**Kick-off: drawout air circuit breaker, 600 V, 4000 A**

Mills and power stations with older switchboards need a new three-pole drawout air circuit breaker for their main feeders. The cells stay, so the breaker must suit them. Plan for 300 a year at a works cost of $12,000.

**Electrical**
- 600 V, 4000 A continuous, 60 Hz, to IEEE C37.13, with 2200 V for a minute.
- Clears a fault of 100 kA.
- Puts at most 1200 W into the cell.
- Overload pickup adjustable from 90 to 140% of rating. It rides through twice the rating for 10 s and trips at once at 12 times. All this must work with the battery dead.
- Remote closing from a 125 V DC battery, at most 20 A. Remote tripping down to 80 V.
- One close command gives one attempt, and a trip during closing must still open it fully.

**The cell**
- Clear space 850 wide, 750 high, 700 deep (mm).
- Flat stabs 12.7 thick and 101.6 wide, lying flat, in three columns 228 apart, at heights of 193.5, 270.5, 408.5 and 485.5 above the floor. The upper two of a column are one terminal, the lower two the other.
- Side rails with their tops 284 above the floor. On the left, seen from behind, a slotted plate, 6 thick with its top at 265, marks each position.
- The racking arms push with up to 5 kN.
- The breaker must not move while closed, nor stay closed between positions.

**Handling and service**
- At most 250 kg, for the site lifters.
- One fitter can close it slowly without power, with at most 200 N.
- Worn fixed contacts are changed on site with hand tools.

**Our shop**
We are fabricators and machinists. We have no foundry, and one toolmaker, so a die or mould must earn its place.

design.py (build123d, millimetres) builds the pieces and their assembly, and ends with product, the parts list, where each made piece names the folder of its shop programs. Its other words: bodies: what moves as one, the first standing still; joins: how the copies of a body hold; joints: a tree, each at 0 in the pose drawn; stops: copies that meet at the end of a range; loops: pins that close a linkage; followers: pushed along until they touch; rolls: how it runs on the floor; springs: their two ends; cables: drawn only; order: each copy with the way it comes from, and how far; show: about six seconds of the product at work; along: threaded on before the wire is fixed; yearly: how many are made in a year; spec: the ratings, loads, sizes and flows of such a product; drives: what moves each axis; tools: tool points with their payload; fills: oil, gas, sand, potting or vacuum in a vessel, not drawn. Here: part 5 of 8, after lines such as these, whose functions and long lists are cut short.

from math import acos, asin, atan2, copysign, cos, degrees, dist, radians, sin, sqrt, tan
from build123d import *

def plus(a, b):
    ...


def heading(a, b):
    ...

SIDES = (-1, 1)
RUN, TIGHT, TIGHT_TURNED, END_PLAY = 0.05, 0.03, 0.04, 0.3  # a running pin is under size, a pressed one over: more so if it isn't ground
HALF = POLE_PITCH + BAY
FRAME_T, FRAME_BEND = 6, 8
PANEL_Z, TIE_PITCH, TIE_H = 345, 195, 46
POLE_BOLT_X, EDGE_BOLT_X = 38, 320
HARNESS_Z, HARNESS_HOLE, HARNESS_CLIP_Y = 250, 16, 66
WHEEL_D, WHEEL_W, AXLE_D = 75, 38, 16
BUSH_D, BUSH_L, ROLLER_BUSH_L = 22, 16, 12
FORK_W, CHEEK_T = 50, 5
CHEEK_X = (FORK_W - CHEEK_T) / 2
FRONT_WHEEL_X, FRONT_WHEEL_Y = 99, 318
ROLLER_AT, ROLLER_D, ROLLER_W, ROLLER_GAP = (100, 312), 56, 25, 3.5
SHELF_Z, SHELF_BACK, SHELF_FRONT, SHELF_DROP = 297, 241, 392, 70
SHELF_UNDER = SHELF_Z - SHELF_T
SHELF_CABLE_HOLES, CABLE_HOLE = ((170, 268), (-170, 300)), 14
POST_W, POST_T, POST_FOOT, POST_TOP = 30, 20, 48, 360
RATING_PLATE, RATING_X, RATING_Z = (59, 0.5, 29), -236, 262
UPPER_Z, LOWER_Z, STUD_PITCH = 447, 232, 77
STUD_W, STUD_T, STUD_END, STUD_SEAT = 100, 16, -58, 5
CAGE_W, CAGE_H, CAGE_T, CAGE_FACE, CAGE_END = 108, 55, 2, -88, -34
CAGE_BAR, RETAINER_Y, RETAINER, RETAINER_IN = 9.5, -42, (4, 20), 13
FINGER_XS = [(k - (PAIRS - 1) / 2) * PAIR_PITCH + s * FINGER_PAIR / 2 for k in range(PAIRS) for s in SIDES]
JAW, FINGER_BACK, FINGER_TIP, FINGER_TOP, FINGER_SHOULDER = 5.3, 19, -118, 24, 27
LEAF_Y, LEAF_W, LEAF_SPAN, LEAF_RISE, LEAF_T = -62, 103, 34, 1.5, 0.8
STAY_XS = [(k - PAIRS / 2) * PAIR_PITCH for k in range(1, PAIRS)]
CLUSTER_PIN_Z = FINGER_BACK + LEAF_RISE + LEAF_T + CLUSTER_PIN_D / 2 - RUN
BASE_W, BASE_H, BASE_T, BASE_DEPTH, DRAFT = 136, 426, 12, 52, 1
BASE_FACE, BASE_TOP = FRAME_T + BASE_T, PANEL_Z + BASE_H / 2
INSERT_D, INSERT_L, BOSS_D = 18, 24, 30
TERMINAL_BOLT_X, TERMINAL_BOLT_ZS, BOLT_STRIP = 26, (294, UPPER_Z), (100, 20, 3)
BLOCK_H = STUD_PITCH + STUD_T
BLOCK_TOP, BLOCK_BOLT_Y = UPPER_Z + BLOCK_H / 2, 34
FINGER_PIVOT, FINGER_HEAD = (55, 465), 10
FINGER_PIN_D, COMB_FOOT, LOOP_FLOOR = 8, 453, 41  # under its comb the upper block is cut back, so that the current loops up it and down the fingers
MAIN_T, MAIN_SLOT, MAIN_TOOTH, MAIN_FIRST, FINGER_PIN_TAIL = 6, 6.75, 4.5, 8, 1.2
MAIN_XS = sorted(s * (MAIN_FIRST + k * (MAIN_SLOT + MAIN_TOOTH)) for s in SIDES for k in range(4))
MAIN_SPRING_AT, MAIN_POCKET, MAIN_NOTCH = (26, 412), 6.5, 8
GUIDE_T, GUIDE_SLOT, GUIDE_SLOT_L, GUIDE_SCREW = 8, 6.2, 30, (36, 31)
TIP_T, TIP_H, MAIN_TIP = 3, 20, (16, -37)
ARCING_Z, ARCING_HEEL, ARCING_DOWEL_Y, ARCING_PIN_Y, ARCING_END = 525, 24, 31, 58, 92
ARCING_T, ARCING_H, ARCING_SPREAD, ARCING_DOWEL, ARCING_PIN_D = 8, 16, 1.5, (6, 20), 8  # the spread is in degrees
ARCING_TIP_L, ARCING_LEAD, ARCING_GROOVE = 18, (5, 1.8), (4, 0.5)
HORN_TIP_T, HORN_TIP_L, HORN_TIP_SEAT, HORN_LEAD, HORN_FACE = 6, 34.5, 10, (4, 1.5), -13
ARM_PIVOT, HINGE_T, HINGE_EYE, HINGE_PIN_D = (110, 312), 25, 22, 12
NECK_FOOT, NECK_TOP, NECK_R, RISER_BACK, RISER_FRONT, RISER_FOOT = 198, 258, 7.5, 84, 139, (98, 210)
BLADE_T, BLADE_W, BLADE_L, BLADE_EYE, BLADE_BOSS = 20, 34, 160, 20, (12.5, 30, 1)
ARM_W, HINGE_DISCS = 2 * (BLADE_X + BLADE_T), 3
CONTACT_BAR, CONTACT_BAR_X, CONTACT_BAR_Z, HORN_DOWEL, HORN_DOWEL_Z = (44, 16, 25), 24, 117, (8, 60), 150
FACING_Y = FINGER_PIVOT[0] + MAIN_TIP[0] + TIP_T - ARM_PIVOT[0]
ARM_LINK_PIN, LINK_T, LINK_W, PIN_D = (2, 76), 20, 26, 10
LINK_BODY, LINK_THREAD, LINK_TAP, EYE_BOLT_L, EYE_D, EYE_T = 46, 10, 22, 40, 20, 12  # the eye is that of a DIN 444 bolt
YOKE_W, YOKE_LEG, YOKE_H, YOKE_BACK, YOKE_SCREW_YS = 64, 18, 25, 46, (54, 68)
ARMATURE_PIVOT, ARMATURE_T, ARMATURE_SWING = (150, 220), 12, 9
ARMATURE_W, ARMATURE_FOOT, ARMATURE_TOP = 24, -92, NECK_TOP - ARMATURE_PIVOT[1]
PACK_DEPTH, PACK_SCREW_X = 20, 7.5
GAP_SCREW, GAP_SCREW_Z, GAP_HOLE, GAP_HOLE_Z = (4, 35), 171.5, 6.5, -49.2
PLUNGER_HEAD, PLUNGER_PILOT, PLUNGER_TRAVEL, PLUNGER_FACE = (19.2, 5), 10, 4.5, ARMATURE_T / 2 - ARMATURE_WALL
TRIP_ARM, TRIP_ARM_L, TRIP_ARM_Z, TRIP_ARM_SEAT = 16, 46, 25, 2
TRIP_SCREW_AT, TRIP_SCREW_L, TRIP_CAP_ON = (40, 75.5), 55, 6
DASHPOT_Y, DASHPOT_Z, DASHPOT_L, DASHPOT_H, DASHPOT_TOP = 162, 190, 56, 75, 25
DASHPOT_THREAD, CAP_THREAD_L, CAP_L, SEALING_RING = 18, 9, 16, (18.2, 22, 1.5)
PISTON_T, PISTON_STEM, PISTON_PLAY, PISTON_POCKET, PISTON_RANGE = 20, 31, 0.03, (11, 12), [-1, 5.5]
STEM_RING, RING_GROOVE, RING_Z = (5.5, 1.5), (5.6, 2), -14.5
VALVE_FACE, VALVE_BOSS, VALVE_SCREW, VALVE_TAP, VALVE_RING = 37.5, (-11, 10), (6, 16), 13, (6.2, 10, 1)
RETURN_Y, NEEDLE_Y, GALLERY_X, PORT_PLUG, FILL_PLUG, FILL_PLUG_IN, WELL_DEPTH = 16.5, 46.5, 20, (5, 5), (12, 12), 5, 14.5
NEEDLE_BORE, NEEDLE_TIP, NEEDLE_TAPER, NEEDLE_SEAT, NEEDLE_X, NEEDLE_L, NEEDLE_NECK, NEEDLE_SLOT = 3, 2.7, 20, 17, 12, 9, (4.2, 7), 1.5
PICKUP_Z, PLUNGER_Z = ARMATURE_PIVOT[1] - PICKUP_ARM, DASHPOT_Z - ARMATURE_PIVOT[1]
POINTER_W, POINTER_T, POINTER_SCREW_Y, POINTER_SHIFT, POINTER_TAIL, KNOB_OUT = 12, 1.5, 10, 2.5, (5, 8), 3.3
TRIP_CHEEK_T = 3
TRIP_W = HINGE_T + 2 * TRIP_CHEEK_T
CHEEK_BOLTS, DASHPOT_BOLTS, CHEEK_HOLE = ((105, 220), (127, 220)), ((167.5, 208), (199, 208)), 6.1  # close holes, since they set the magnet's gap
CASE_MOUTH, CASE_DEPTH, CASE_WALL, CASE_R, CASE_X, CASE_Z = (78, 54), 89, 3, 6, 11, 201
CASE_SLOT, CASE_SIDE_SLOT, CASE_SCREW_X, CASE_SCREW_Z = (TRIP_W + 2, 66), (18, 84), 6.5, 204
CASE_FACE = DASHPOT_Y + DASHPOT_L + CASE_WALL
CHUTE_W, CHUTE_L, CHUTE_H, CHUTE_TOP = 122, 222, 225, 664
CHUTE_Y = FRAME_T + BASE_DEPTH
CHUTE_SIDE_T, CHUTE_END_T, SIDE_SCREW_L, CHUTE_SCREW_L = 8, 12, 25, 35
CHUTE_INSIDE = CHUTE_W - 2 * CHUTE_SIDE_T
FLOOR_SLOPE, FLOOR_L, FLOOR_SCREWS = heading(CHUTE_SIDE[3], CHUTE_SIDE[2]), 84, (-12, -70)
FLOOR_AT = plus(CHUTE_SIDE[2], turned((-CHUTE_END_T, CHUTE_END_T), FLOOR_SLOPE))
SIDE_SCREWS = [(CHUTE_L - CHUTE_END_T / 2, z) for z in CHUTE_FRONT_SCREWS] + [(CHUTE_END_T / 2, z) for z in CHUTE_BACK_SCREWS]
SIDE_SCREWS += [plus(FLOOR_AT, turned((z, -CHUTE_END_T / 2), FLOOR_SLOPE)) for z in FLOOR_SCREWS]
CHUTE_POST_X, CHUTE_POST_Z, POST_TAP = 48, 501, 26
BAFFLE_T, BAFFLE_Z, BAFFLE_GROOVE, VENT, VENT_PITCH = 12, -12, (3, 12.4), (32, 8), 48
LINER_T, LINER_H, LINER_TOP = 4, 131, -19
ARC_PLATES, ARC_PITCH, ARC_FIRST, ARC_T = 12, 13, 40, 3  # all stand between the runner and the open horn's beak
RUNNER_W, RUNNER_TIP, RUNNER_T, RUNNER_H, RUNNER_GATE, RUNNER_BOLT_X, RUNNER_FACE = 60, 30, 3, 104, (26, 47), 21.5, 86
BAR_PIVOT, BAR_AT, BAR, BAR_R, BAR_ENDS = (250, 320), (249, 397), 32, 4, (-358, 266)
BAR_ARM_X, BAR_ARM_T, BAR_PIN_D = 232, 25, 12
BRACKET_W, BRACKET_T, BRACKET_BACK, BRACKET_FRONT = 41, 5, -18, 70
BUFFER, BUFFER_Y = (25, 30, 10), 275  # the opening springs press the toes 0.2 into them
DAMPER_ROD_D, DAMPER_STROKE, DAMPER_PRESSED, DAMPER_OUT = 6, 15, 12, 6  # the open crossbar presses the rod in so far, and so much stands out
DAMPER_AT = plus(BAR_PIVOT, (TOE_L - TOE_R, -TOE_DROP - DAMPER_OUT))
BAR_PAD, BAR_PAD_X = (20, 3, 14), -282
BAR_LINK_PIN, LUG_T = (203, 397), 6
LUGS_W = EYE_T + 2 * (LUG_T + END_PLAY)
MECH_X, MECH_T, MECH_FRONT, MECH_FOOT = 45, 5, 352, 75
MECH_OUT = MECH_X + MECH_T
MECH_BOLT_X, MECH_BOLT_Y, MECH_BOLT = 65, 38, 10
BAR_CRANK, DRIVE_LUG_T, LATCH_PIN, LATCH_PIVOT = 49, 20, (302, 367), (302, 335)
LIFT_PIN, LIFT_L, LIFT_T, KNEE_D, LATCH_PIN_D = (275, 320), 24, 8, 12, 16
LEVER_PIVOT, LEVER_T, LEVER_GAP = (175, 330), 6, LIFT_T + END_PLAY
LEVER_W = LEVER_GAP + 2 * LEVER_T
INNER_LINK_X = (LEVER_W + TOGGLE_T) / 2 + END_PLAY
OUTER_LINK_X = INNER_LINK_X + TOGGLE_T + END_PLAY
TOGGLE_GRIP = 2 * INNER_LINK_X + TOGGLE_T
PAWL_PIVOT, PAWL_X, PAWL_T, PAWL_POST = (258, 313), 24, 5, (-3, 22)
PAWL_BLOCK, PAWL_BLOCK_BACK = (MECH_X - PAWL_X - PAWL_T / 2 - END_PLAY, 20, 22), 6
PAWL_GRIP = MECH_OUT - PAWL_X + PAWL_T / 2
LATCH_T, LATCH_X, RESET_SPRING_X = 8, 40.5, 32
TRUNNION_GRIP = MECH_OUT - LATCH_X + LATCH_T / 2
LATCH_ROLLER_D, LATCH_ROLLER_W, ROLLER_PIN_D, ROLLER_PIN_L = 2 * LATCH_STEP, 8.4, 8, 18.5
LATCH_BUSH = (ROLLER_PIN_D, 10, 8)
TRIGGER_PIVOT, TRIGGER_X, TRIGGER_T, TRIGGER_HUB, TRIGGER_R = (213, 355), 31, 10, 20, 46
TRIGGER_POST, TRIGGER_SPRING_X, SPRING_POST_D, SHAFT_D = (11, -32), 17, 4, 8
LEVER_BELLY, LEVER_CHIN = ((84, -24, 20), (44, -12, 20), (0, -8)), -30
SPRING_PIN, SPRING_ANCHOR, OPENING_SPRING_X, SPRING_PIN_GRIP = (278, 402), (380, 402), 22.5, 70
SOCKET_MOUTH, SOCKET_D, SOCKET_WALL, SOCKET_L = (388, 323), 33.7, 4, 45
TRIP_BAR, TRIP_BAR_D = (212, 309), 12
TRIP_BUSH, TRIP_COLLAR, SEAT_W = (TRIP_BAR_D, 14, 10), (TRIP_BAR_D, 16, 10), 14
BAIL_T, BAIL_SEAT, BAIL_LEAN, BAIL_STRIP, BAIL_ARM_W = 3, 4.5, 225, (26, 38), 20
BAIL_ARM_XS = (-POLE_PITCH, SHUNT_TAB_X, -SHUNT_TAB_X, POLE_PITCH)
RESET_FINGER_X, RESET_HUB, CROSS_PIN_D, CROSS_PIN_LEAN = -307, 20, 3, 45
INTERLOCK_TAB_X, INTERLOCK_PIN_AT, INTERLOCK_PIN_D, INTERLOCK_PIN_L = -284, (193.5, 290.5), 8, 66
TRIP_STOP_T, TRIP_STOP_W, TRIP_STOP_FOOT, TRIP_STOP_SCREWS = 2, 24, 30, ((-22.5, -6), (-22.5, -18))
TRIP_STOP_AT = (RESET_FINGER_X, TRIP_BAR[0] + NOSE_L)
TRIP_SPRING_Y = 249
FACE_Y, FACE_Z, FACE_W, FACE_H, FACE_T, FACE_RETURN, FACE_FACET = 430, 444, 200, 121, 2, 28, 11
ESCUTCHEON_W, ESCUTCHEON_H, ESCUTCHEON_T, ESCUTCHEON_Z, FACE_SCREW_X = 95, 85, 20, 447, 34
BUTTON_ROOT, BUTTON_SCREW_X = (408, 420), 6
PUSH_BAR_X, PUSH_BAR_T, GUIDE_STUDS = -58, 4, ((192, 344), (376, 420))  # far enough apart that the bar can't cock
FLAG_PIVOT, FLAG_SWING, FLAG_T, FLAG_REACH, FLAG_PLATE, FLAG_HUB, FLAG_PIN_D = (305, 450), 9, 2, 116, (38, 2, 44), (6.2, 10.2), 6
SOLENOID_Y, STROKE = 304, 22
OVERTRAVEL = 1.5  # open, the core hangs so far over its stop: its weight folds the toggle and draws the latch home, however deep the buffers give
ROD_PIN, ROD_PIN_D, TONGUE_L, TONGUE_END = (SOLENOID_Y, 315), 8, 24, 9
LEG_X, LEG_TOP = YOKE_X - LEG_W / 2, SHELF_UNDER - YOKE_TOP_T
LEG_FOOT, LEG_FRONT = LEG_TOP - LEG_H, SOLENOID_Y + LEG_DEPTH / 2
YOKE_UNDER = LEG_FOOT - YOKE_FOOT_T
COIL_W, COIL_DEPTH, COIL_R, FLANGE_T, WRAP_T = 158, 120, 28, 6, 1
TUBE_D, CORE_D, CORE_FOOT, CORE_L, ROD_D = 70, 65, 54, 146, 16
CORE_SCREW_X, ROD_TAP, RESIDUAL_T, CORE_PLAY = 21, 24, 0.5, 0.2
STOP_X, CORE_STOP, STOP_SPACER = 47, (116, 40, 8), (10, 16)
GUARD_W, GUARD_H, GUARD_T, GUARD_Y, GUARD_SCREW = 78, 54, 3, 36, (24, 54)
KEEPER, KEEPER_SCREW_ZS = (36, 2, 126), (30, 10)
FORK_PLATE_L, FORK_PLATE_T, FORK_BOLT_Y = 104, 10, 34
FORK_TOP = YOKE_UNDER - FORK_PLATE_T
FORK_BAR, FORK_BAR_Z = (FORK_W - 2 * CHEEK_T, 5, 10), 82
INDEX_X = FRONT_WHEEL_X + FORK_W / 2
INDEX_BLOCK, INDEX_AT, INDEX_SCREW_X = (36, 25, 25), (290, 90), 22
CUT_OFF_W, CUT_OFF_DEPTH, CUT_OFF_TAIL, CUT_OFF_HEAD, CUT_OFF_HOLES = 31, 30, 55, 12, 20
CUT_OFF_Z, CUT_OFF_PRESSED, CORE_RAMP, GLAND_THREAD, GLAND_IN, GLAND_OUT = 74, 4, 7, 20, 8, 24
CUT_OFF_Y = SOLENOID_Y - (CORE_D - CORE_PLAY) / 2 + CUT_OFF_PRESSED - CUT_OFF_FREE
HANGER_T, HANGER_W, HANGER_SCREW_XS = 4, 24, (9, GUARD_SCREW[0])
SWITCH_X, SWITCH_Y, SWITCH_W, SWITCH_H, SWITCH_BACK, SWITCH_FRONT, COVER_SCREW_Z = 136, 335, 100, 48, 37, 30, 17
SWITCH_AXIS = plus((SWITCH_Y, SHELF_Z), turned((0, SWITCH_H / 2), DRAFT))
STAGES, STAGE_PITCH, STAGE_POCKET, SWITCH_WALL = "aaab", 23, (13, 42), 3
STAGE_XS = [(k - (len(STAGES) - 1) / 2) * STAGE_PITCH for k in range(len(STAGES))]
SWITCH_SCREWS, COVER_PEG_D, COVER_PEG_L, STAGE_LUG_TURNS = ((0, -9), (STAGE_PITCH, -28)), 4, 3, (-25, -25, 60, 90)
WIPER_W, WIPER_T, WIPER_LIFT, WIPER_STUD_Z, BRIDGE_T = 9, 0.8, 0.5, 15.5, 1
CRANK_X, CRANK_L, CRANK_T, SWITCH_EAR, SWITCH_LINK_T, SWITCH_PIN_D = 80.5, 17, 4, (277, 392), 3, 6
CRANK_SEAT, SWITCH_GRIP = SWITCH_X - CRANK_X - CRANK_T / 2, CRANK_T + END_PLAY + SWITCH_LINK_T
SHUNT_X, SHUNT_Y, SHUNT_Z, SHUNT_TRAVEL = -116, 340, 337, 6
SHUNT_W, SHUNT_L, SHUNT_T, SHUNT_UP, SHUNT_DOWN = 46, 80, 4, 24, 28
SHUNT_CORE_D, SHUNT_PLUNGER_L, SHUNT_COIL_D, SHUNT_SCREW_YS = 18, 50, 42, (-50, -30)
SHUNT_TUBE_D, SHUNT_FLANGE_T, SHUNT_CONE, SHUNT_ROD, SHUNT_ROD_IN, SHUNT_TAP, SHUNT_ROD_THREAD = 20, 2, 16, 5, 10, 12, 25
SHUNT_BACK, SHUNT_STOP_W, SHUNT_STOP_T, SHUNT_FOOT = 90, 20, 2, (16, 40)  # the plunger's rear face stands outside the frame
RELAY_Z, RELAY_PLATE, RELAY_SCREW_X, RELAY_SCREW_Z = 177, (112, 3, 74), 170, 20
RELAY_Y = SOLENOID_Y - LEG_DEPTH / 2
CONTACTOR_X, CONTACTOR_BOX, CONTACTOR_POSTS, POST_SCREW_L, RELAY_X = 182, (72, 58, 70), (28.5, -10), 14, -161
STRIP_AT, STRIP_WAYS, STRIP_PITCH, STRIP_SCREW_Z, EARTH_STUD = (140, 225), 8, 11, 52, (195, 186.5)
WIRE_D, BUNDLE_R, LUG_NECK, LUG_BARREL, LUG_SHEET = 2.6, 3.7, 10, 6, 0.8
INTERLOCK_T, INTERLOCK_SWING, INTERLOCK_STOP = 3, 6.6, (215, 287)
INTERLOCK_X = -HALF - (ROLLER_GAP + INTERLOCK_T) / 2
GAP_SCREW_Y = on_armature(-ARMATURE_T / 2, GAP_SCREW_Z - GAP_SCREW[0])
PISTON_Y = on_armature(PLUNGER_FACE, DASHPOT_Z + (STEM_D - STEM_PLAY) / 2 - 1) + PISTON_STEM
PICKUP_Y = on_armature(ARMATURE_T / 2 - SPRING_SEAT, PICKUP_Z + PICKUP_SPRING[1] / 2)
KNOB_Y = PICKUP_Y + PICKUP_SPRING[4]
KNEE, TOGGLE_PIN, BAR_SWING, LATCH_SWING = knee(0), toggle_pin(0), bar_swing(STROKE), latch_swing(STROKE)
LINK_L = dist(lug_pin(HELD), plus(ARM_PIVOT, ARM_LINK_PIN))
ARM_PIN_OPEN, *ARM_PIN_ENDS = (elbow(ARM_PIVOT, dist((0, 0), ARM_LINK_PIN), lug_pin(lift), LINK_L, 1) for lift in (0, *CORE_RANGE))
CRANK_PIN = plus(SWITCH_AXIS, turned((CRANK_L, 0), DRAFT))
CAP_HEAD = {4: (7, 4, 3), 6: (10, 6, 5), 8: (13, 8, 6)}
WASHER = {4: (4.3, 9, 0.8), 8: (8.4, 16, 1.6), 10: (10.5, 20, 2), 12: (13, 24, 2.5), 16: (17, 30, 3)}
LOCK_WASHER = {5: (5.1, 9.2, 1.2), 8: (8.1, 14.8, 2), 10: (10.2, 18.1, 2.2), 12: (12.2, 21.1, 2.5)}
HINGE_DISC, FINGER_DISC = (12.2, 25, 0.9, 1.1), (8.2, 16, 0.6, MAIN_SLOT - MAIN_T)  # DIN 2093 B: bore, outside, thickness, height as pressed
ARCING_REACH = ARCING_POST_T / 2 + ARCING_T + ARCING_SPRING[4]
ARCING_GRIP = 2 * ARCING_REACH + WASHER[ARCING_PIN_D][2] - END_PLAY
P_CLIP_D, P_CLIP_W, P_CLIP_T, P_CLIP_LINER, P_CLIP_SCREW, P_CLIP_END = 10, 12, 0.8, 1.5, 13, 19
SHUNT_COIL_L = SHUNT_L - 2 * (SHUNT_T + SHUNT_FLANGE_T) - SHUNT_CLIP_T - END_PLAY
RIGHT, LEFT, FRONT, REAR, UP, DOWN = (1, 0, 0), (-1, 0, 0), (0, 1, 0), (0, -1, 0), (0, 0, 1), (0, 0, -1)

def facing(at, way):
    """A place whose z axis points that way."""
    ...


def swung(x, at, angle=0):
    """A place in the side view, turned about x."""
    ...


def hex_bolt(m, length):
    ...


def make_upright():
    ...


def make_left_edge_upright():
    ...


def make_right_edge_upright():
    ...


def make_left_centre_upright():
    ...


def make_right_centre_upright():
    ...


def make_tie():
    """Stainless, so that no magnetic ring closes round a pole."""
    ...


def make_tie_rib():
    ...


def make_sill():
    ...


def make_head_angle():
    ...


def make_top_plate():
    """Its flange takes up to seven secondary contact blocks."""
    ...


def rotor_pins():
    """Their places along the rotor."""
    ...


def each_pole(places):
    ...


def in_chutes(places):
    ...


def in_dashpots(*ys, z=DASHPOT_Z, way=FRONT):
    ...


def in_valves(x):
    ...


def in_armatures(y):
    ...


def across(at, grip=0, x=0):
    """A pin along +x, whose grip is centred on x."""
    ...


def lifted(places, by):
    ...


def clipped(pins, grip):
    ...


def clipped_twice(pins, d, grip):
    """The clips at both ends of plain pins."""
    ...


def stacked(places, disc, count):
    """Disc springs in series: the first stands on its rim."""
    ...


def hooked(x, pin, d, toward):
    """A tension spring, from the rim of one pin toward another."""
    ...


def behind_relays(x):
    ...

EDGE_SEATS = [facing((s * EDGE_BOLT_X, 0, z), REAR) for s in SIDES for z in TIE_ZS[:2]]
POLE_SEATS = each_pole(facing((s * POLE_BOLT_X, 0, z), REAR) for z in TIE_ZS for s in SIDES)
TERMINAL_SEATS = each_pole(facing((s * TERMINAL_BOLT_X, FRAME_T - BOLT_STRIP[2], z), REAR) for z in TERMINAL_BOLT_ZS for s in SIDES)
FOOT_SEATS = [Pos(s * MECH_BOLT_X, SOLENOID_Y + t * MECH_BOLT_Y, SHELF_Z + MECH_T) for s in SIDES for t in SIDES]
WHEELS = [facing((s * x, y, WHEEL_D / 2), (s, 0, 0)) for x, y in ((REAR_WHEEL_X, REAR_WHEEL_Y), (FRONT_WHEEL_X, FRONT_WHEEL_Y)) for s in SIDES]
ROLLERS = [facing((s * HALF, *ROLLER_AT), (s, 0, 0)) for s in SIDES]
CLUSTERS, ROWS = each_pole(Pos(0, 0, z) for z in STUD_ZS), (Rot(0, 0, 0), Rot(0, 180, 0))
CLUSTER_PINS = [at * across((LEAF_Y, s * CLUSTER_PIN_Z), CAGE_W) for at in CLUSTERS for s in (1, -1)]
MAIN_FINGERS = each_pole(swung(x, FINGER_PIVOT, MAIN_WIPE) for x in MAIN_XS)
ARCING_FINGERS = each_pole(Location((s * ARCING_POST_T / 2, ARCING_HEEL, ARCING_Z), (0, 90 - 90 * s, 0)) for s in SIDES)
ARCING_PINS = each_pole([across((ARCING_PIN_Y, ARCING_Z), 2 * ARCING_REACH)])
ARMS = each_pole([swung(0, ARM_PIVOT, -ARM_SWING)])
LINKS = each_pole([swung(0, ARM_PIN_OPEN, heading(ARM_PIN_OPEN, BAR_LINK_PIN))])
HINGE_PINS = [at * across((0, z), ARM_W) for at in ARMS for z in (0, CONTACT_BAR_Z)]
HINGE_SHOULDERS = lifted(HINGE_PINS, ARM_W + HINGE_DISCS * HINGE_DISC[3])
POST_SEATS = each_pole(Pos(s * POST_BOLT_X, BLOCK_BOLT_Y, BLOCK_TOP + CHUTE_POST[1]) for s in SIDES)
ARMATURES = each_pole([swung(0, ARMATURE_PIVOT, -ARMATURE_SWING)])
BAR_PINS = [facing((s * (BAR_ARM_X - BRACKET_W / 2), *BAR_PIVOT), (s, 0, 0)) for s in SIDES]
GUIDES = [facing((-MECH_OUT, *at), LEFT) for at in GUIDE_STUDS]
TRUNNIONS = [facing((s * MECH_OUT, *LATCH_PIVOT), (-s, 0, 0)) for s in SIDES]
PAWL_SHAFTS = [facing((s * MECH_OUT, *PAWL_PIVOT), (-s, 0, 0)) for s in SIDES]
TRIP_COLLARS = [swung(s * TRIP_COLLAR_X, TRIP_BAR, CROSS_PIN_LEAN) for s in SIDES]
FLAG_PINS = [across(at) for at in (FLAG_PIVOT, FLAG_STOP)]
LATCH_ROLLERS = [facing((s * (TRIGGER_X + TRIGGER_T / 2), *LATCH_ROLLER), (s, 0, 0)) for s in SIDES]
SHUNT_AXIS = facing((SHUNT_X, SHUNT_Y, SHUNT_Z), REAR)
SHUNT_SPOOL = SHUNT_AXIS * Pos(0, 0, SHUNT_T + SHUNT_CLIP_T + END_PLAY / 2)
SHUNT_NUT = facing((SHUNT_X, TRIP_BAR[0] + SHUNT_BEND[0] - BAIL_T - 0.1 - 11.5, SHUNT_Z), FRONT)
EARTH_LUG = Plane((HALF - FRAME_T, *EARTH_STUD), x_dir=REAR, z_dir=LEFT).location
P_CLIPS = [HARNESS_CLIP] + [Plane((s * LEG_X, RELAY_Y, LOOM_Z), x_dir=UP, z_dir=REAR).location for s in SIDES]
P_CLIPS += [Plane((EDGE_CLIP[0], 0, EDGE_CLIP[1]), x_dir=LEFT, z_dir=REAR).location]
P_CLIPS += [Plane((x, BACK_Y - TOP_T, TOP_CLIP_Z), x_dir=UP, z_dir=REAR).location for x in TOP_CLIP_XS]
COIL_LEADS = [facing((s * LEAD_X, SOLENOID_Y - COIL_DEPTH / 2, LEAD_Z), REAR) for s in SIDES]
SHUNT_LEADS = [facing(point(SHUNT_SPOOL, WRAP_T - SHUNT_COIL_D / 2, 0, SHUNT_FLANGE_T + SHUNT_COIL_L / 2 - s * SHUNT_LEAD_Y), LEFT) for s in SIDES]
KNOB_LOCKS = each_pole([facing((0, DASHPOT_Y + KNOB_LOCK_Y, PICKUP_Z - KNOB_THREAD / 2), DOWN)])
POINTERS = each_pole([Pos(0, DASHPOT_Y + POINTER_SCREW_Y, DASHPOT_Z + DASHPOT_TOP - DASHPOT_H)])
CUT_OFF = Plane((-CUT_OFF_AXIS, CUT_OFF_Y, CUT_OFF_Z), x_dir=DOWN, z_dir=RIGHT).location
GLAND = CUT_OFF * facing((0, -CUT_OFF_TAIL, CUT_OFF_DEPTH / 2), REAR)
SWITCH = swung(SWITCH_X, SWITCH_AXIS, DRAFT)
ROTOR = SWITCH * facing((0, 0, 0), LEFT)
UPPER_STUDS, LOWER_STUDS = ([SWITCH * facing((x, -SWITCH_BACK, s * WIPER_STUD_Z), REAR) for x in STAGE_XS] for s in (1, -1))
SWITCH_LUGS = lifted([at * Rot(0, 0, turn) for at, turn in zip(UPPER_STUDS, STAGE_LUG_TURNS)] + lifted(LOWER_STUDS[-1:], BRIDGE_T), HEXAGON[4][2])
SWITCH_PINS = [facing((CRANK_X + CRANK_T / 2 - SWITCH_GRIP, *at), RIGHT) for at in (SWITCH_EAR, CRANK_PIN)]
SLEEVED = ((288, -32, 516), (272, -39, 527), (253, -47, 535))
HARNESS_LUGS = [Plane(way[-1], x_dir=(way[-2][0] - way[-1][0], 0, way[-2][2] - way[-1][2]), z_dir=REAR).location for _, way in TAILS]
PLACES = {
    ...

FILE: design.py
    "Wheel": WHEELS,
    "Wheel bush": [at * Pos(0, 0, z) for at in WHEELS for z in (-WHEEL_W / 2, WHEEL_W / 2 - BUSH_L)],
    "Wheel axle": lifted(WHEELS, CHEEK_T - FORK_W / 2),
    "Axle nut": [at * Rot(180, 0, 0) for at in lifted(WHEELS, -FORK_W / 2) + lifted(ROLLERS, -FRAME_T)],
    # Shelf frame
    "Shelf": [Pos(0, SHELF_BACK, SHELF_Z)],
    "Side plate": [Pos(s * (HALF - FRAME_T / 2), 0, 0) for s in SIDES],
    "Side post": [Pos(s * EDGE_BOLT_X, FRAME_T, POST_FOOT) for s in SIDES],
    "Edge washer": EDGE_SEATS,
    "Edge bolt": lifted(EDGE_SEATS, LOCK_WASHER[12][2]),
    "Pivot bracket": [Pos(s * BAR_ARM_X, BAR_PIVOT[0], SHELF_Z) for s in SIDES],
    "Buffer": [Pos(s * BAR_ARM_X, BUFFER_Y, SHELF_Z) for s in SIDES],
    "Damper": [Pos(s * BAR_ARM_X, *DAMPER_AT) for s in SIDES],
    "Damper rod": [Pos(s * BAR_ARM_X, *plus(DAMPER_AT, (0, DAMPER_OUT))) for s in SIDES],
    "Damper nut": [facing((s * BAR_ARM_X, DAMPER_AT[0], SHELF_UNDER), DOWN) for s in SIDES],
    "Rating plate": [Pos(RATING_X, SHELF_FRONT, RATING_Z)],
    "Roller stud": ROLLERS,
    "Guide roller": lifted(ROLLERS, ROLLER_GAP + ROLLER_W / 2),
    "Roller bush": [at * Pos(0, 0, ROLLER_GAP + z) for at in ROLLERS for z in (0, ROLLER_W - ROLLER_BUSH_L)],
    "Roller washer": lifted(ROLLERS[1:], 0.25),
    "Interlock lever": [Pos(INTERLOCK_X, *ROLLER_AT)],
    "Interlock pin": [facing((INTERLOCK_X, *INTERLOCK_PIN_AT), RIGHT)],
    "Interlock stop": [facing((FRAME_T - HALF, *INTERLOCK_STOP), LEFT)],
    # Finger clusters
    "Cluster cage": CLUSTERS,
    "Cluster finger": [at * row * Pos(x, 0, 0) for at in CLUSTERS for row in ROWS for x in FINGER_XS],
    "Cluster leaf": [at * row * Pos(0, LEAF_Y, FINGER_BACK) for at in CLUSTERS for row in ROWS],
    "Cluster pin": CLUSTER_PINS,
    "Cluster stay": [at * swung(x, (LEAF_Y, -CLUSTER_PIN_Z), 90) for at in CLUSTERS for x in STAY_XS],
    "Cluster clip": clipped(CLUSTER_PINS, CAGE_W),
    "Cluster retainer": [at * facing((s * (STUD_W / 2 - RETAINER_IN + RETAINER[1]), RETAINER_Y, 0), (s, 0, 0)) for at in CLUSTERS for s in SIDES],
    # Poles
    "Pole base": each_pole([Pos(0, FRAME_T, PANEL_Z)]),
    "Base insert": lifted(POLE_SEATS, -FRAME_T - INSERT_L),
    "Pole washer": POLE_SEATS,
    "Pole bolt": lifted(POLE_SEATS, LOCK_WASHER[12][2]),
    "Stud": [at * Pos(0, STUD_END, 0) for at in CLUSTERS],
    "Upper block": each_pole([Pos(0, BASE_FACE, UPPER_Z)]),
    "Lower block": each_pole([Pos(0, BASE_FACE, LOWER_Z)]),
    "Hinge bar": each_pole([Pos(0, *ARM_PIVOT)]),
    "Bolt strip": each_pole(facing((0, FRAME_T, z), REAR) for z in TERMINAL_BOLT_ZS),

    "Terminal washer": TERMINAL_SEATS,
    "Terminal bolt": lifted(TERMINAL_SEATS, LOCK_WASHER[10][2]),
    "Main finger": MAIN_FINGERS,
    "Main tip": [at * Pos(0, *MAIN_TIP) for at in MAIN_FINGERS],
    "Main spring": each_pole(facing((x, *MAIN_SPRING_AT), FRONT) for x in MAIN_XS),
    "Finger disc": each_pole(facing((x + copysign(MAIN_T / 2, x), *FINGER_PIVOT), (x, 0, 0)) for x in MAIN_XS),
    "Finger guide": each_pole([Pos(0, BASE_FACE, BLOCK_TOP - BLOCK_H)]),
    "Guide screw": each_pole(facing((s * GUIDE_SCREW[0], GUIDE_SCREW[1], BLOCK_TOP - BLOCK_H - GUIDE_T), DOWN) for s in SIDES),
    "Arcing post": each_pole([Pos(0, ARCING_HEEL, ARCING_Z)]),
    "Arcing dowel": each_pole([across((ARCING_DOWEL_Y, ARCING_Z), ARCING_DOWEL[1])]),
    "Arcing finger": ARCING_FINGERS,
    "Arcing tip": [at * Pos(0, ARCING_END - ARCING_HEEL - ARCING_TIP_L, 0) for at in ARCING_FINGERS],
    "Arcing spring": [at * facing((ARCING_T, ARCING_PIN_Y - ARCING_HEEL, 0), RIGHT) for at in ARCING_FINGERS],
    "Arcing pin": ARCING_PINS,
    "Arcing washer": lifted(ARCING_PINS, 2 * ARCING_REACH),
    "Arcing clip": clipped(ARCING_PINS, ARCING_GRIP),
    "Finger pin": each_pole([across(FINGER_PIVOT)]),
    "Finger clip": clipped_twice(each_pole([across(FINGER_PIVOT)]), FINGER_PIN_D, STUD_W),
    "Arm plate": [at * Pos(s * (ARM_W - BLADE_T) / 2, 0, 0) for at in ARMS for s in SIDES],
    "Blade boss": [at * facing((s * HINGE_T / 2, 0, z), (s, 0, 0)) for at in ARMS for s in SIDES for z in (0, CONTACT_BAR_Z)],
    "Contact bar": [at * Pos(s * CONTACT_BAR_X, FACING_Y + TIP_T, CONTACT_BAR_Z) for at in ARMS for s in SIDES],
    "Contact facing": [at * Pos(s * CONTACT_BAR_X, FACING_Y, CONTACT_BAR_Z) for at in ARMS for s in SIDES],
    "Arcing horn": ARMS,
    "Horn tip": [at * Pos(0, HORN_FACE + HORN_TIP_SEAT, ARCING_Z - ARM_PIVOT[1]) for at in ARMS],
    "Horn dowel": [at * across((0, HORN_DOWEL_Z), HORN_DOWEL[1]) for at in ARMS],
    "Hinge pin": HINGE_PINS,
    "Hinge disc": stacked(lifted(HINGE_PINS, ARM_W), HINGE_DISC, HINGE_DISCS),
    "Hinge washer": HINGE_SHOULDERS,
    "Hinge nut": lifted(HINGE_SHOULDERS, WASHER[8][2]),
    "Insulating link": LINKS,
    "Link eye": [at * facing((0, LINK_L, 0), FRONT) for at in LINKS],
    "Link nut": [at * facing((0, LINK_BODY, 0), FRONT) for at in LINKS],
    "Arm pin": each_pole([across(ARM_PIN_OPEN)]),
    "Arm clip": clipped_twice(each_pole([across(ARM_PIN_OPEN)]), PIN_D, ARM_W),
    "Lug pin": each_pole([across(BAR_LINK_PIN, LUGS_W)]),
    "Lug clip": clipped(each_pole([across(BAR_LINK_PIN, LUGS_W)]), LUGS_W),
    # Overcurrent trips
    "Trip yoke": each_pole([Pos(0, YOKE_BACK, NECK_TOP)]),
    "Yoke screw": each_pole(Pos(0, y, NECK_TOP + YOKE_H) for y in YOKE_SCREW_YS),
    "Trip cheek": each_pole(Pos(s * (HINGE_T + TRIP_CHEEK_T) / 2, *ARMATURE_PIVOT) for s in SIDES),
    "Cheek bolt": each_pole(facing((-TRIP_W / 2, *at), LEFT) for at in CHEEK_BOLTS + DASHPOT_BOLTS),
    "Cheek nut": each_pole(facing((TRIP_W / 2, *at), RIGHT) for at in CHEEK_BOLTS + DASHPOT_BOLTS),
    "Armature": ARMATURES,
    "Armature pack": lifted(ARMATURES, ARMATURE_TOP),
    "Pack screw": [at * Pos(s * PACK_SCREW_X, 0, ARMATURE_TOP + YOKE_H) for at in ARMATURES for s in SIDES],
    "Armature pin": each_pole([across(ARMATURE_PIVOT)]),
    "Armature clip": clipped_twice(each_pole([across(ARMATURE_PIVOT)]), 6, TRIP_W),
    "Instantaneous plunger": in_armatures(PLUNGER_FACE),
    "Instantaneous spring": in_armatures(PLUNGER_FACE - PLUNGER_HEAD[1]),
    "Instantaneous cup": in_armatures(0),
    "Gap screw": in_dashpots(GAP_SCREW_Y, z=GAP_SCREW_Z, way=REAR),
    "Trip arm": [at * Pos(0, ARMATURE_T / 2 - TRIP_ARM_SEAT, TRIP_ARM_Z) for at in ARMATURES],
    "Trip arm screw": [at * facing((0, -ARMATURE_T / 2, TRIP_ARM_Z), REAR) for at in ARMATURES],
    "Trip screw": [at * Pos(0, *TRIP_SCREW_AT) for at in ARMATURES],
    "Trip screw cap": [at * Pos(0, TRIP_SCREW_AT[0], TRIP_SCREW_AT[1] - TRIP_CAP_ON) for at in ARMATURES],
    "Trip screw nut": [at * Pos(0, TRIP_SCREW_AT[0], TRIP_ARM_Z + TRIP_ARM / 2) for at in ARMATURES],
    "Dashpot": each_pole([Pos(0, DASHPOT_Y, DASHPOT_Z)]),
    "Dashpot cap": in_dashpots(DASHPOT_Y - SEALING_RING[2]),
    "Cap seal": in_dashpots(DASHPOT_Y - SEALING_RING[2]),
    "Dashpot piston": in_dashpots(PISTON_Y),
    "Stem ring": in_dashpots(PISTON_Y + RING_Z),
    "Delay needle": in_valves(NEEDLE_X),
    "Valve seal": in_valves(VALVE_FACE),
    "Valve cap": in_valves(VALVE_FACE + VALVE_RING[2]),
    "Port plug": each_pole([facing((GALLERY_X, DASHPOT_Y, DASHPOT_Z), REAR), facing((VALVE_FACE, DASHPOT_Y + RETURN_Y, DASHPOT_Z), RIGHT)]),
    "Fill plug": each_pole([Pos(0, DASHPOT_Y + RETURN_Y, DASHPOT_Z + DASHPOT_TOP - FILL_PLUG_IN + FILL_PLUG[1])]),
    "Piston spring": in_dashpots(PISTON_Y + PISTON_T - PISTON_POCKET[1]),
    "Pickup spring": in_dashpots(PICKUP_Y, z=PICKUP_Z),
    "Pickup knob": in_dashpots(KNOB_Y, z=PICKUP_Z),
    "Knob lock": KNOB_LOCKS,
    "Knob lock tip": KNOB_LOCKS,
    "Pickup pointer": POINTERS,
    "Pointer screw": [at * facing((0, 0, -POINTER_T), DOWN) for at in POINTERS],
    "Trip case": each_pole([Pos(CASE_X, CASE_FACE - CASE_DEPTH, CASE_Z)]),
    "Case screw": each_pole(facing((s * CASE_SCREW_X, CASE_FACE, CASE_SCREW_Z), FRONT) for s in SIDES),
    # Arc chutes
    "Chute side": in_chutes(Pos(s * (CHUTE_W - CHUTE_SIDE_T) / 2, 0, 0) for s in SIDES),
    "Chute front": in_chutes([Pos(0, CHUTE_L - CHUTE_END_T, 0)]),
    "Chute back": in_chutes([Pos(0, 0, 0)]),
    "Chute floor": in_chutes([swung(0, FLOOR_AT, FLOOR_SLOPE - 90)]),
    "Chute baffle": in_chutes([Pos(0, CHUTE_L / 2, BAFFLE_Z)]),
    "Chute liner": in_chutes(Pos(s * (CHUTE_INSIDE - LINER_T) / 2, CHUTE_L / 2, 0) for s in SIDES),
    "Arc plate": in_chutes(Pos(0, ARC_FIRST + k * ARC_PITCH, 0) for k in range(ARC_PLATES)),
    "Arc runner": each_pole([Pos(0, BLOCK_BOLT_Y, BLOCK_TOP)]),
    "Runner screw": each_pole(Pos(s * RUNNER_BOLT_X, BLOCK_BOLT_Y, BLOCK_TOP + RUNNER_T) for s in SIDES),
    "Side screw": in_chutes(facing((s * CHUTE_W / 2, *at), (s, 0, 0)) for s in SIDES for at in SIDE_SCREWS),
    "Chute post": each_pole(Location((s * CHUTE_POST_X, BASE_FACE, CHUTE_POST_Z), (0, 90 - 90 * s, 0)) for s in SIDES),
    "Post washer": POST_SEATS,
    "Post bolt": lifted(POST_SEATS, WASHER[8][2]),
    "Chute screw": each_pole(facing((s * CHUTE_POST_X, CHUTE_Y + CHUTE_L, CHUTE_POST_Z), FRONT) for s in SIDES),
    # Crossbar
    "Crossbar": [Pos(BAR_ENDS[0], *BAR_AT)],
    "Crossbar arm": [Pos(s * BAR_ARM_X, *BAR_PIVOT) for s in SIDES],
    "Link lug": each_pole(Pos(s * (LUGS_W - LUG_T) / 2, *BAR_LINK_PIN) for s in SIDES),
    "Drive lug": [Pos(0, *BAR_PIVOT)],
    "Switch ear": [Pos(CRANK_X, *SWITCH_EAR)],
    "Crossbar pad": [Pos(BAR_PAD_X, BAR_AT[0] + BAR / 2, BAR_AT[1] - BAR_PAD[2] / 2)],
    "Crossbar pin": BAR_PINS,
    "Crossbar clip": clipped(BAR_PINS, BRACKET_W),
    "Crossbar washer": [across(BAR_PIVOT, WASHER[12][2], s * BAR_ARM_X + t * (BAR_ARM_T + 3) / 2) for s in SIDES for t in SIDES],
    "Spring pin": [across(SPRING_PIN)],
    "Hook clip": clipped_twice([across(SPRING_PIN) * Rot(0, 0, -90)], SHAFT_D, SPRING_PIN_GRIP),
    "Opening spring": [hooked(s * OPENING_SPRING_X, SPRING_PIN, 8, SPRING_ANCHOR) for s in SIDES],
    # Mechanism
    "Left mechanism side": [Pos(0, SHELF_BACK, SHELF_Z)],
    "Right mechanism side": [Pos(0, SHELF_BACK, SHELF_Z)],
    "Mechanism front": [Pos(0, MECH_FRONT, SHELF_Z)],
    "Foot dowel": [facing((s * MECH_BOLT_X, SOLENOID_Y, SHELF_Z + MECH_T), DOWN) for s in SIDES],
    "Foot washer": FOOT_SEATS,
    "Foot bolt": lifted(FOOT_SEATS, LOCK_WASHER[MECH_BOLT][2]),
    "Lever cheek": [Pos(s * (LEVER_W - LEVER_T) / 2, *LEVER_PIVOT) for s in SIDES],
    "Lever hub": [across(LEVER_PIVOT, LEVER_GAP)],
    "Lever spacer": [facing((s * (LEVER_W + END_PLAY) / 2, *LEVER_PIVOT), (s, 0, 0)) for s in SIDES],
    "Socket plate": [Pos(0, SOCKET_MOUTH[0] - SOCKET_L, LEVER_PIVOT[1] + LEVER_CHIN)],
    "Handle socket": [facing((0, *SOCKET_MOUTH), REAR)],
    "Lever pin": [across(LEVER_PIVOT)],
    "Lever clip": clipped_twice([across(LEVER_PIVOT)], PIN_D, 2 * MECH_OUT),
    "Inner link": [swung(s * INNER_LINK_X, KNEE, heading(KNEE, TOGGLE_PIN)) for s in SIDES],
    "Outer link": [swung(s * OUTER_LINK_X, KNEE, heading(KNEE, LATCH_PIN)) for s in SIDES],
    "Toggle pin": [across(TOGGLE_PIN)],
    "Toggle clip": clipped_twice([across(TOGGLE_PIN)], PIN_D, TOGGLE_GRIP),
    "Knee pin": [across(KNEE)],
    "Lift link": [swung(0, KNEE, heading(KNEE, LIFT_PIN))],
    "Lift pin": [across(LIFT_PIN, LEVER_W)],
    "Lift clip": clipped([across(LIFT_PIN, LEVER_W)], LEVER_W),
    "Rod pin": [across(ROD_PIN, 22)],
    "Latch plate": [Pos(s * LATCH_X, *LATCH_PIVOT) for s in SIDES],
    "Latch pin": [across(LATCH_PIN)],
    "Latch trunnion": TRUNNIONS,
    "Trunnion clip": clipped(TRUNNIONS, TRUNNION_GRIP),
    "Holding pawl": [Pos(s * PAWL_X, *PAWL_PIVOT) for s in SIDES],
    "Pawl block": [Pos(s * (MECH_X - PAWL_BLOCK[0] / 2), *PAWL_PIVOT) for s in SIDES],
    "Pawl shaft": PAWL_SHAFTS,
    "Pawl clip": clipped(PAWL_SHAFTS, PAWL_GRIP),
    "Pawl post": [facing((s * (PAWL_X - PAWL_T / 2), *plus(PAWL_PIVOT, PAWL_POST)), (s, 0, 0)) for s in SIDES],
    "Reset spring": [hooked(s * RESET_SPRING_X, plus(PAWL_PIVOT, PAWL_POST), SPRING_POST_D, LATCH_PIN) for s in SIDES],
    "Trigger": [Pos(s * TRIGGER_X, *TRIGGER_PIVOT) for s in SIDES],
    "Trigger sleeve": [across(TRIGGER_PIVOT)],
    "Trigger shaft": [across(TRIGGER_PIVOT)],
    "Trigger clip": clipped_twice([across(TRIGGER_PIVOT)], SHAFT_D, 2 * MECH_OUT),
    "Roller pin": lifted(LATCH_ROLLERS, -TRIGGER_T),
    "Latch roller": lifted(LATCH_ROLLERS, END_PLAY),
    "Latch bush": lifted(LATCH_ROLLERS, END_PLAY + (LATCH_ROLLER_W - LATCH_BUSH[2]) / 2),
    "Trigger post": [facing((s * (TRIGGER_SPRING_X + 18.2), *plus(TRIGGER_PIVOT, TRIGGER_POST)), (-s, 0, 0)) for s in SIDES],
    "Trigger spring": [hooked(s * TRIGGER_SPRING_X, plus(TRIGGER_PIVOT, TRIGGER_POST), SPRING_POST_D, PAWL_PIVOT) for s in SIDES],
    "Anchor pin": [across(SPRING_ANCHOR)],
    "Anchor clip": clipped_twice([across(SPRING_ANCHOR)], 8, 2 * MECH_OUT),
    "Trip bar": [Pos(0, *TRIP_BAR)],
    "Trip bush": [facing((s * MECH_X, *TRIP_BAR), (s, 0, 0)) for s in SIDES],
    "Trip collar": [at * across((0, 0)) for at in TRIP_COLLARS],
    "Collar pin": lifted(TRIP_COLLARS, -TRIP_COLLAR[1] / 2),
    "Trip bail": [Pos(0, *TRIP_BAR)],
    "Bail screw": lifted([swung(x, TRIP_BAR, BAIL_LEAN - 180) for x in BAIL_ARM_XS], BAIL_SEAT + BAIL_T),
    "Reset finger": [Pos(RESET_FINGER_X, *TRIP_BAR)],
    "Cross pin": lifted([swung(RESET_FINGER_X, TRIP_BAR, CROSS_PIN_LEAN)], -RESET_HUB / 2),
    "Trip spring": [Pos(RESET_FINGER_X, TRIP_SPRING_Y, SHELF_Z)],
    "Spring peg": [Pos(RESET_FINGER_X, TRIP_SPRING_Y, SHELF_UNDER + 2.5)],
    "Trip stop": [Pos(*TRIP_STOP_AT, SHELF_Z)],
    "Trip stop screw": [Pos(*plus(TRIP_STOP_AT, at), SHELF_Z + TRIP_STOP_T) for at in TRIP_STOP_SCREWS],
    "Push bar": [Pos(0, *BUTTON_ROOT)],
    "Guide stud": GUIDES,
    "Guide clip": clipped(GUIDES, -PUSH_BAR_X - MECH_OUT),
    "Trip button": [Pos(0, *BUTTON_ROOT)],
    "Button screw": [facing((s * BUTTON_SCREW_X, BUTTON_ROOT[0] - PUSH_BAR_T, BUTTON_ROOT[1]), REAR) for s in SIDES],
    "Flag arm": [Pos(0, *FLAG_PIVOT)],
    "Flag plate": [Pos(0, *plus(FLAG_PIVOT, (FLAG_REACH, 21)))],
    "Flag hub": [across(FLAG_PIVOT, 2 * MECH_X - 1)],
    "Flag pin": FLAG_PINS,
    "Flag clip": clipped_twice(FLAG_PINS, FLAG_PIN_D, 2 * MECH_OUT),
    "Faceplate": [Pos(0, FACE_Y, FACE_Z)],
    "Escutcheon": [Pos(0, FACE_Y, ESCUTCHEON_Z)],
    "Face screw": [facing((s * FACE_SCREW_X, FACE_Y + ESCUTCHEON_T, ESCUTCHEON_Z), FRONT) for s in SIDES],
    # Closing solenoid and front wheels
    "Yoke top": [Pos(0, SOLENOID_Y, SHELF_UNDER)],
    "Yoke leg": [Pos(s * LEG_X, SOLENOID_Y, LEG_FOOT) for s in SIDES],
    "Yoke foot": [Location((0, SOLENOID_Y, YOKE_UNDER), (0, 0, 90 - 90 * s)) for s in SIDES],
    "Fixed core": [Pos(0, SOLENOID_Y, LEG_TOP)],
    "Core screw": [Pos(s * CORE_SCREW_X, SOLENOID_Y, SHELF_UNDER - CAP_HEAD[8][1] - 1) for s in SIDES],
    "Core tube": [Pos(0, SOLENOID_Y, YOKE_UNDER)],
    "Coil flange": [Pos(0, SOLENOID_Y, z) for z in (LEG_TOP - FLANGE_T, LEG_FOOT)],
    "Closing coil": [Pos(0, SOLENOID_Y, LEG_FOOT + FLANGE_T)],
    "Coil former": [Pos(0, SOLENOID_Y, LEG_FOOT + FLANGE_T)],
    "Coil wrap": [Pos(0, SOLENOID_Y, LEG_FOOT + FLANGE_T)],
    "Moving core": [Pos(0, SOLENOID_Y, CORE_FOOT)],
    "Residual washer": [Pos(0, SOLENOID_Y, CORE_FOOT + CORE_L - RESIDUAL_T)],
    "Push rod": [Pos(0, SOLENOID_Y, CORE_FOOT + CORE_L)],
    "Core stop": [Pos(0, SOLENOID_Y, CORE_FOOT - OVERTRAVEL)],
    "Stop spacer": [Pos(s * STOP_X, SOLENOID_Y, CORE_FOOT - OVERTRAVEL) for s in SIDES],
    "Stop bolt": [facing((s * STOP_X, SOLENOID_Y, CORE_FOOT - OVERTRAVEL - CORE_STOP[2]), DOWN) for s in SIDES],
    "Core guard": [Pos(0, SOLENOID_Y, YOKE_UNDER)],
    "Guard screw": [facing((s * GUARD_SCREW[0], SOLENOID_Y + GUARD_SCREW[1], YOKE_UNDER - GUARD_T), DOWN) for s in SIDES],
    "Cut-off hanger": [Pos(0, CUT_OFF_Y, YOKE_UNDER)],
    "Hanger screw": [facing((x, SOLENOID_Y - GUARD_SCREW[1], YOKE_UNDER - HANGER_T), DOWN) for x in HANGER_SCREW_XS],
    "Cut-off switch": [CUT_OFF],
    "Cut-off plunger": [CUT_OFF * Pos(0, -CUT_OFF_PRESSED, 0)],
    "Cut-off screw": [CUT_OFF * Pos(s * CUT_OFF_HOLES / 2, 0, CUT_OFF_DEPTH) for s in SIDES],
    "Cut-off gland": [GLAND],
    "Leg plate": [Pos(s * LEG_X, LEG_FRONT, LEG_FOOT) for s in SIDES],
    "Leg screw": [facing((s * LEG_X, LEG_FRONT + KEEPER[1], LEG_FOOT + KEEPER_SCREW_ZS[0]), FRONT) for s in SIDES],
    "Small leg screw": [facing((s * LEG_X, LEG_FRONT + KEEPER[1], LEG_FOOT + KEEPER_SCREW_ZS[1]), FRONT) for s in SIDES],
    "Fork plate": [Location((s * FRONT_WHEEL_X, SOLENOID_Y, FORK_TOP), (0, 0, 90 - 90 * s)) for s in SIDES],
    "Outer fork cheek": [Pos(s * (FRONT_WHEEL_X + CHEEK_X), FRONT_WHEEL_Y, WHEEL_D / 2) for s in SIDES],
    "Inner fork cheek": [Pos(s * (FRONT_WHEEL_X - CHEEK_X), FRONT_WHEEL_Y, WHEEL_D / 2) for s in SIDES],
    "Fork bar": [Pos(s * FRONT_WHEEL_X, SOLENOID_Y + (FORK_PLATE_L - FORK_BAR[1]) / 2, FORK_BAR_Z) for s in SIDES],
    "Fork bolt": [facing((s * LEG_X, SOLENOID_Y + t * FORK_BOLT_Y, FORK_TOP), DOWN) for s in SIDES for t in SIDES],
    "Index block": [Pos(INDEX_X, *INDEX_AT)],
    "Index pin": [facing((INDEX_X + INDEX_BLOCK[0], *INDEX_AT), RIGHT)],
    "Index screw": [Pos(INDEX_X + INDEX_SCREW_X, INDEX_AT[0], INDEX_AT[1] + (10 - RUN) / 2 + 35)],
    # Auxiliary switch
    "Switch case": [SWITCH],
    "Switch screw": [facing((SWITCH_X + x, SWITCH_Y + y, SHELF_UNDER), DOWN) for x, y in SWITCH_SCREWS],
    "Switch finger": [SWITCH * Pos(x, 0, 0) * row for row in ROWS for x in STAGE_XS],
    "Switch stud": [at * Rot(180, 0, 0) for at in lifted(UPPER_STUDS + LOWER_STUDS, -SWITCH_WALL - WIPER_T)],
    "Stage bridge": [at * Pos(STAGE_PITCH / 2, 0, 0) for at in LOWER_STUDS[::2]],
    "Stud nut": UPPER_STUDS + lifted(LOWER_STUDS, BRIDGE_T),
    "Switch lug": SWITCH_LUGS,
    "Switch lug nut": lifted(SWITCH_LUGS, LUG_SHEET),
    "Switch rotor": [ROTOR],
    "Rotor pin": [ROTOR * at for at in rotor_pins()],
    "Switch cover": [SWITCH],
    "Cover screw": [SWITCH * facing((0, SWITCH_FRONT, COVER_SCREW_Z), FRONT)],
    "Switch crank": [swung(CRANK_X, SWITCH_AXIS, DRAFT)],
    "Crank washer": lifted([ROTOR], CRANK_SEAT + CRANK_T),
    "Crank screw": lifted([ROTOR], CRANK_SEAT + CRANK_T + WASHER[4][2]),
    "Switch link": [swung(CRANK_X - (SWITCH_GRIP + END_PLAY) / 2, CRANK_PIN, heading(CRANK_PIN, SWITCH_EAR))],
    "Switch pin": SWITCH_PINS,
    "Switch clip": clipped(SWITCH_PINS, SWITCH_GRIP),
    # Controls
    "Shunt foot": [Pos(SHUNT_X, SHUNT_Y - SHUNT_L / 2, SHELF_Z)],
    "Shunt frame": [Pos(SHUNT_X, SHUNT_Y, SHUNT_Z)],
    "Shunt stop": [Pos(SHUNT_X, SHUNT_Y, SHUNT_Z)],
    "Shunt screw": [Pos(SHUNT_X, SHUNT_Y + y, SHUNT_Z - SHUNT_DOWN + SHUNT_T) for y in SHUNT_SCREW_YS],
    "Shunt core": [SHUNT_AXIS],
    "Shunt clip": lifted([SHUNT_AXIS], SHUNT_T + 1.5 * RUN),
    "Shunt tube": [SHUNT_SPOOL],
    "Shunt flange": [SHUNT_SPOOL * Pos(0, 0, z) for z in (0, SHUNT_FLANGE_T + SHUNT_COIL_L)],
    "Shunt coil": lifted([SHUNT_SPOOL], SHUNT_FLANGE_T),
    "Shunt wrap": lifted([SHUNT_SPOOL], SHUNT_FLANGE_T),
    "Shunt plunger": lifted([SHUNT_AXIS], SHUNT_BACK),
    "Shunt rod": lifted([SHUNT_AXIS], SHUNT_BACK),
    "Shunt nut": [SHUNT_NUT],
    "Shunt lock nut": [SHUNT_NUT * Rot(180, 0, 0)],
    "Relay plate": [Location((s * LEG_X, RELAY_Y - RELAY_PLATE[1], RELAY_Z), (0, 90 - 90 * s, 0)) for s in SIDES],
    "Relay plate screw": behind_relays(LEG_X),
    "Relay screw": behind_relays(RELAY_SCREW_X),
    "Contactor base": [Pos(CONTACTOR_X, RELAY_Y, RELAY_Z)],

    "Contactor magnet": [Pos(CONTACTOR_X + 2, RELAY_Y + CONTACTOR_BOX[1], RELAY_Z - 8)],
    "Contactor terminal": [facing((CONTACTOR_X + s * CONTACTOR_POSTS[0], RELAY_Y + CONTACTOR_BOX[1] + POST_SCREW_L, RELAY_Z + CONTACTOR_POSTS[1]), FRONT) for s in SIDES],
    "Anti-pump relay": [Pos(RELAY_X, RELAY_Y, RELAY_Z)],
    "Terminal strip": [Plane((HALF - FRAME_T, *STRIP_AT), x_dir=UP, z_dir=LEFT).location],
    "Strip screw": [facing((HALF - FRAME_T - 6, STRIP_AT[0], STRIP_AT[1] + s * STRIP_SCREW_Z), LEFT) for s in SIDES],
    "Earth lug": [EARTH_LUG],
    "Earth lock washer": lifted([EARTH_LUG], LUG_SHEET),
    "Earth screw": lifted([EARTH_LUG], LUG_SHEET + LOCK_WASHER[5][2]),
    "Harness lug": HARNESS_LUGS,
    "Harness sleeve": [Pos(SLEEVED[0])],
    "Harness bush": [facing((EDGE_BOLT_X, FRAME_T + POST_T, HARNESS_Z), REAR)],
    "Clip band": P_CLIPS,
    "Clip liner": P_CLIPS,
    "Clip screw": [at * Pos(P_CLIP_SCREW, 0, 2 * P_CLIP_T + 0.2) for at in P_CLIPS],
    "Shelf grommet": [Pos(x, y, SHELF_UNDER) for x, y in SHELF_CABLE_HOLES],
    "Lead sleeve": COIL_LEADS + SHUNT_LEADS,
}


def placed(name, piece):
    return [at * piece for at in PLACES[name]]


if __name__ == "__main__":
    assembly = Compound(children=[
        *placed("Sill", make_sill()),  # Sill
        *placed("Left edge upright", make_left_edge_upright()),  # Left edge upright
        *placed("Right edge upright", make_right_edge_upright()),  # Right edge upright
        *placed("Left centre upright", make_left_centre_upright()),  # Left centre upright
        *placed("Right centre upright", make_right_centre_upright()),  # Right centre upright
        *placed("Upright", make_upright()),  # Upright
        *placed("Tie", make_tie()),  # Tie
        *placed("Tie rib", make_tie_rib()),  # Tie rib
        *placed("Head angle", make_head_angle()),  # Head angle
        *placed("Top plate", make_top_plate()),  # Top plate
        *placed("Top bolt", hex_bolt(12, 25)),  # Top bolt
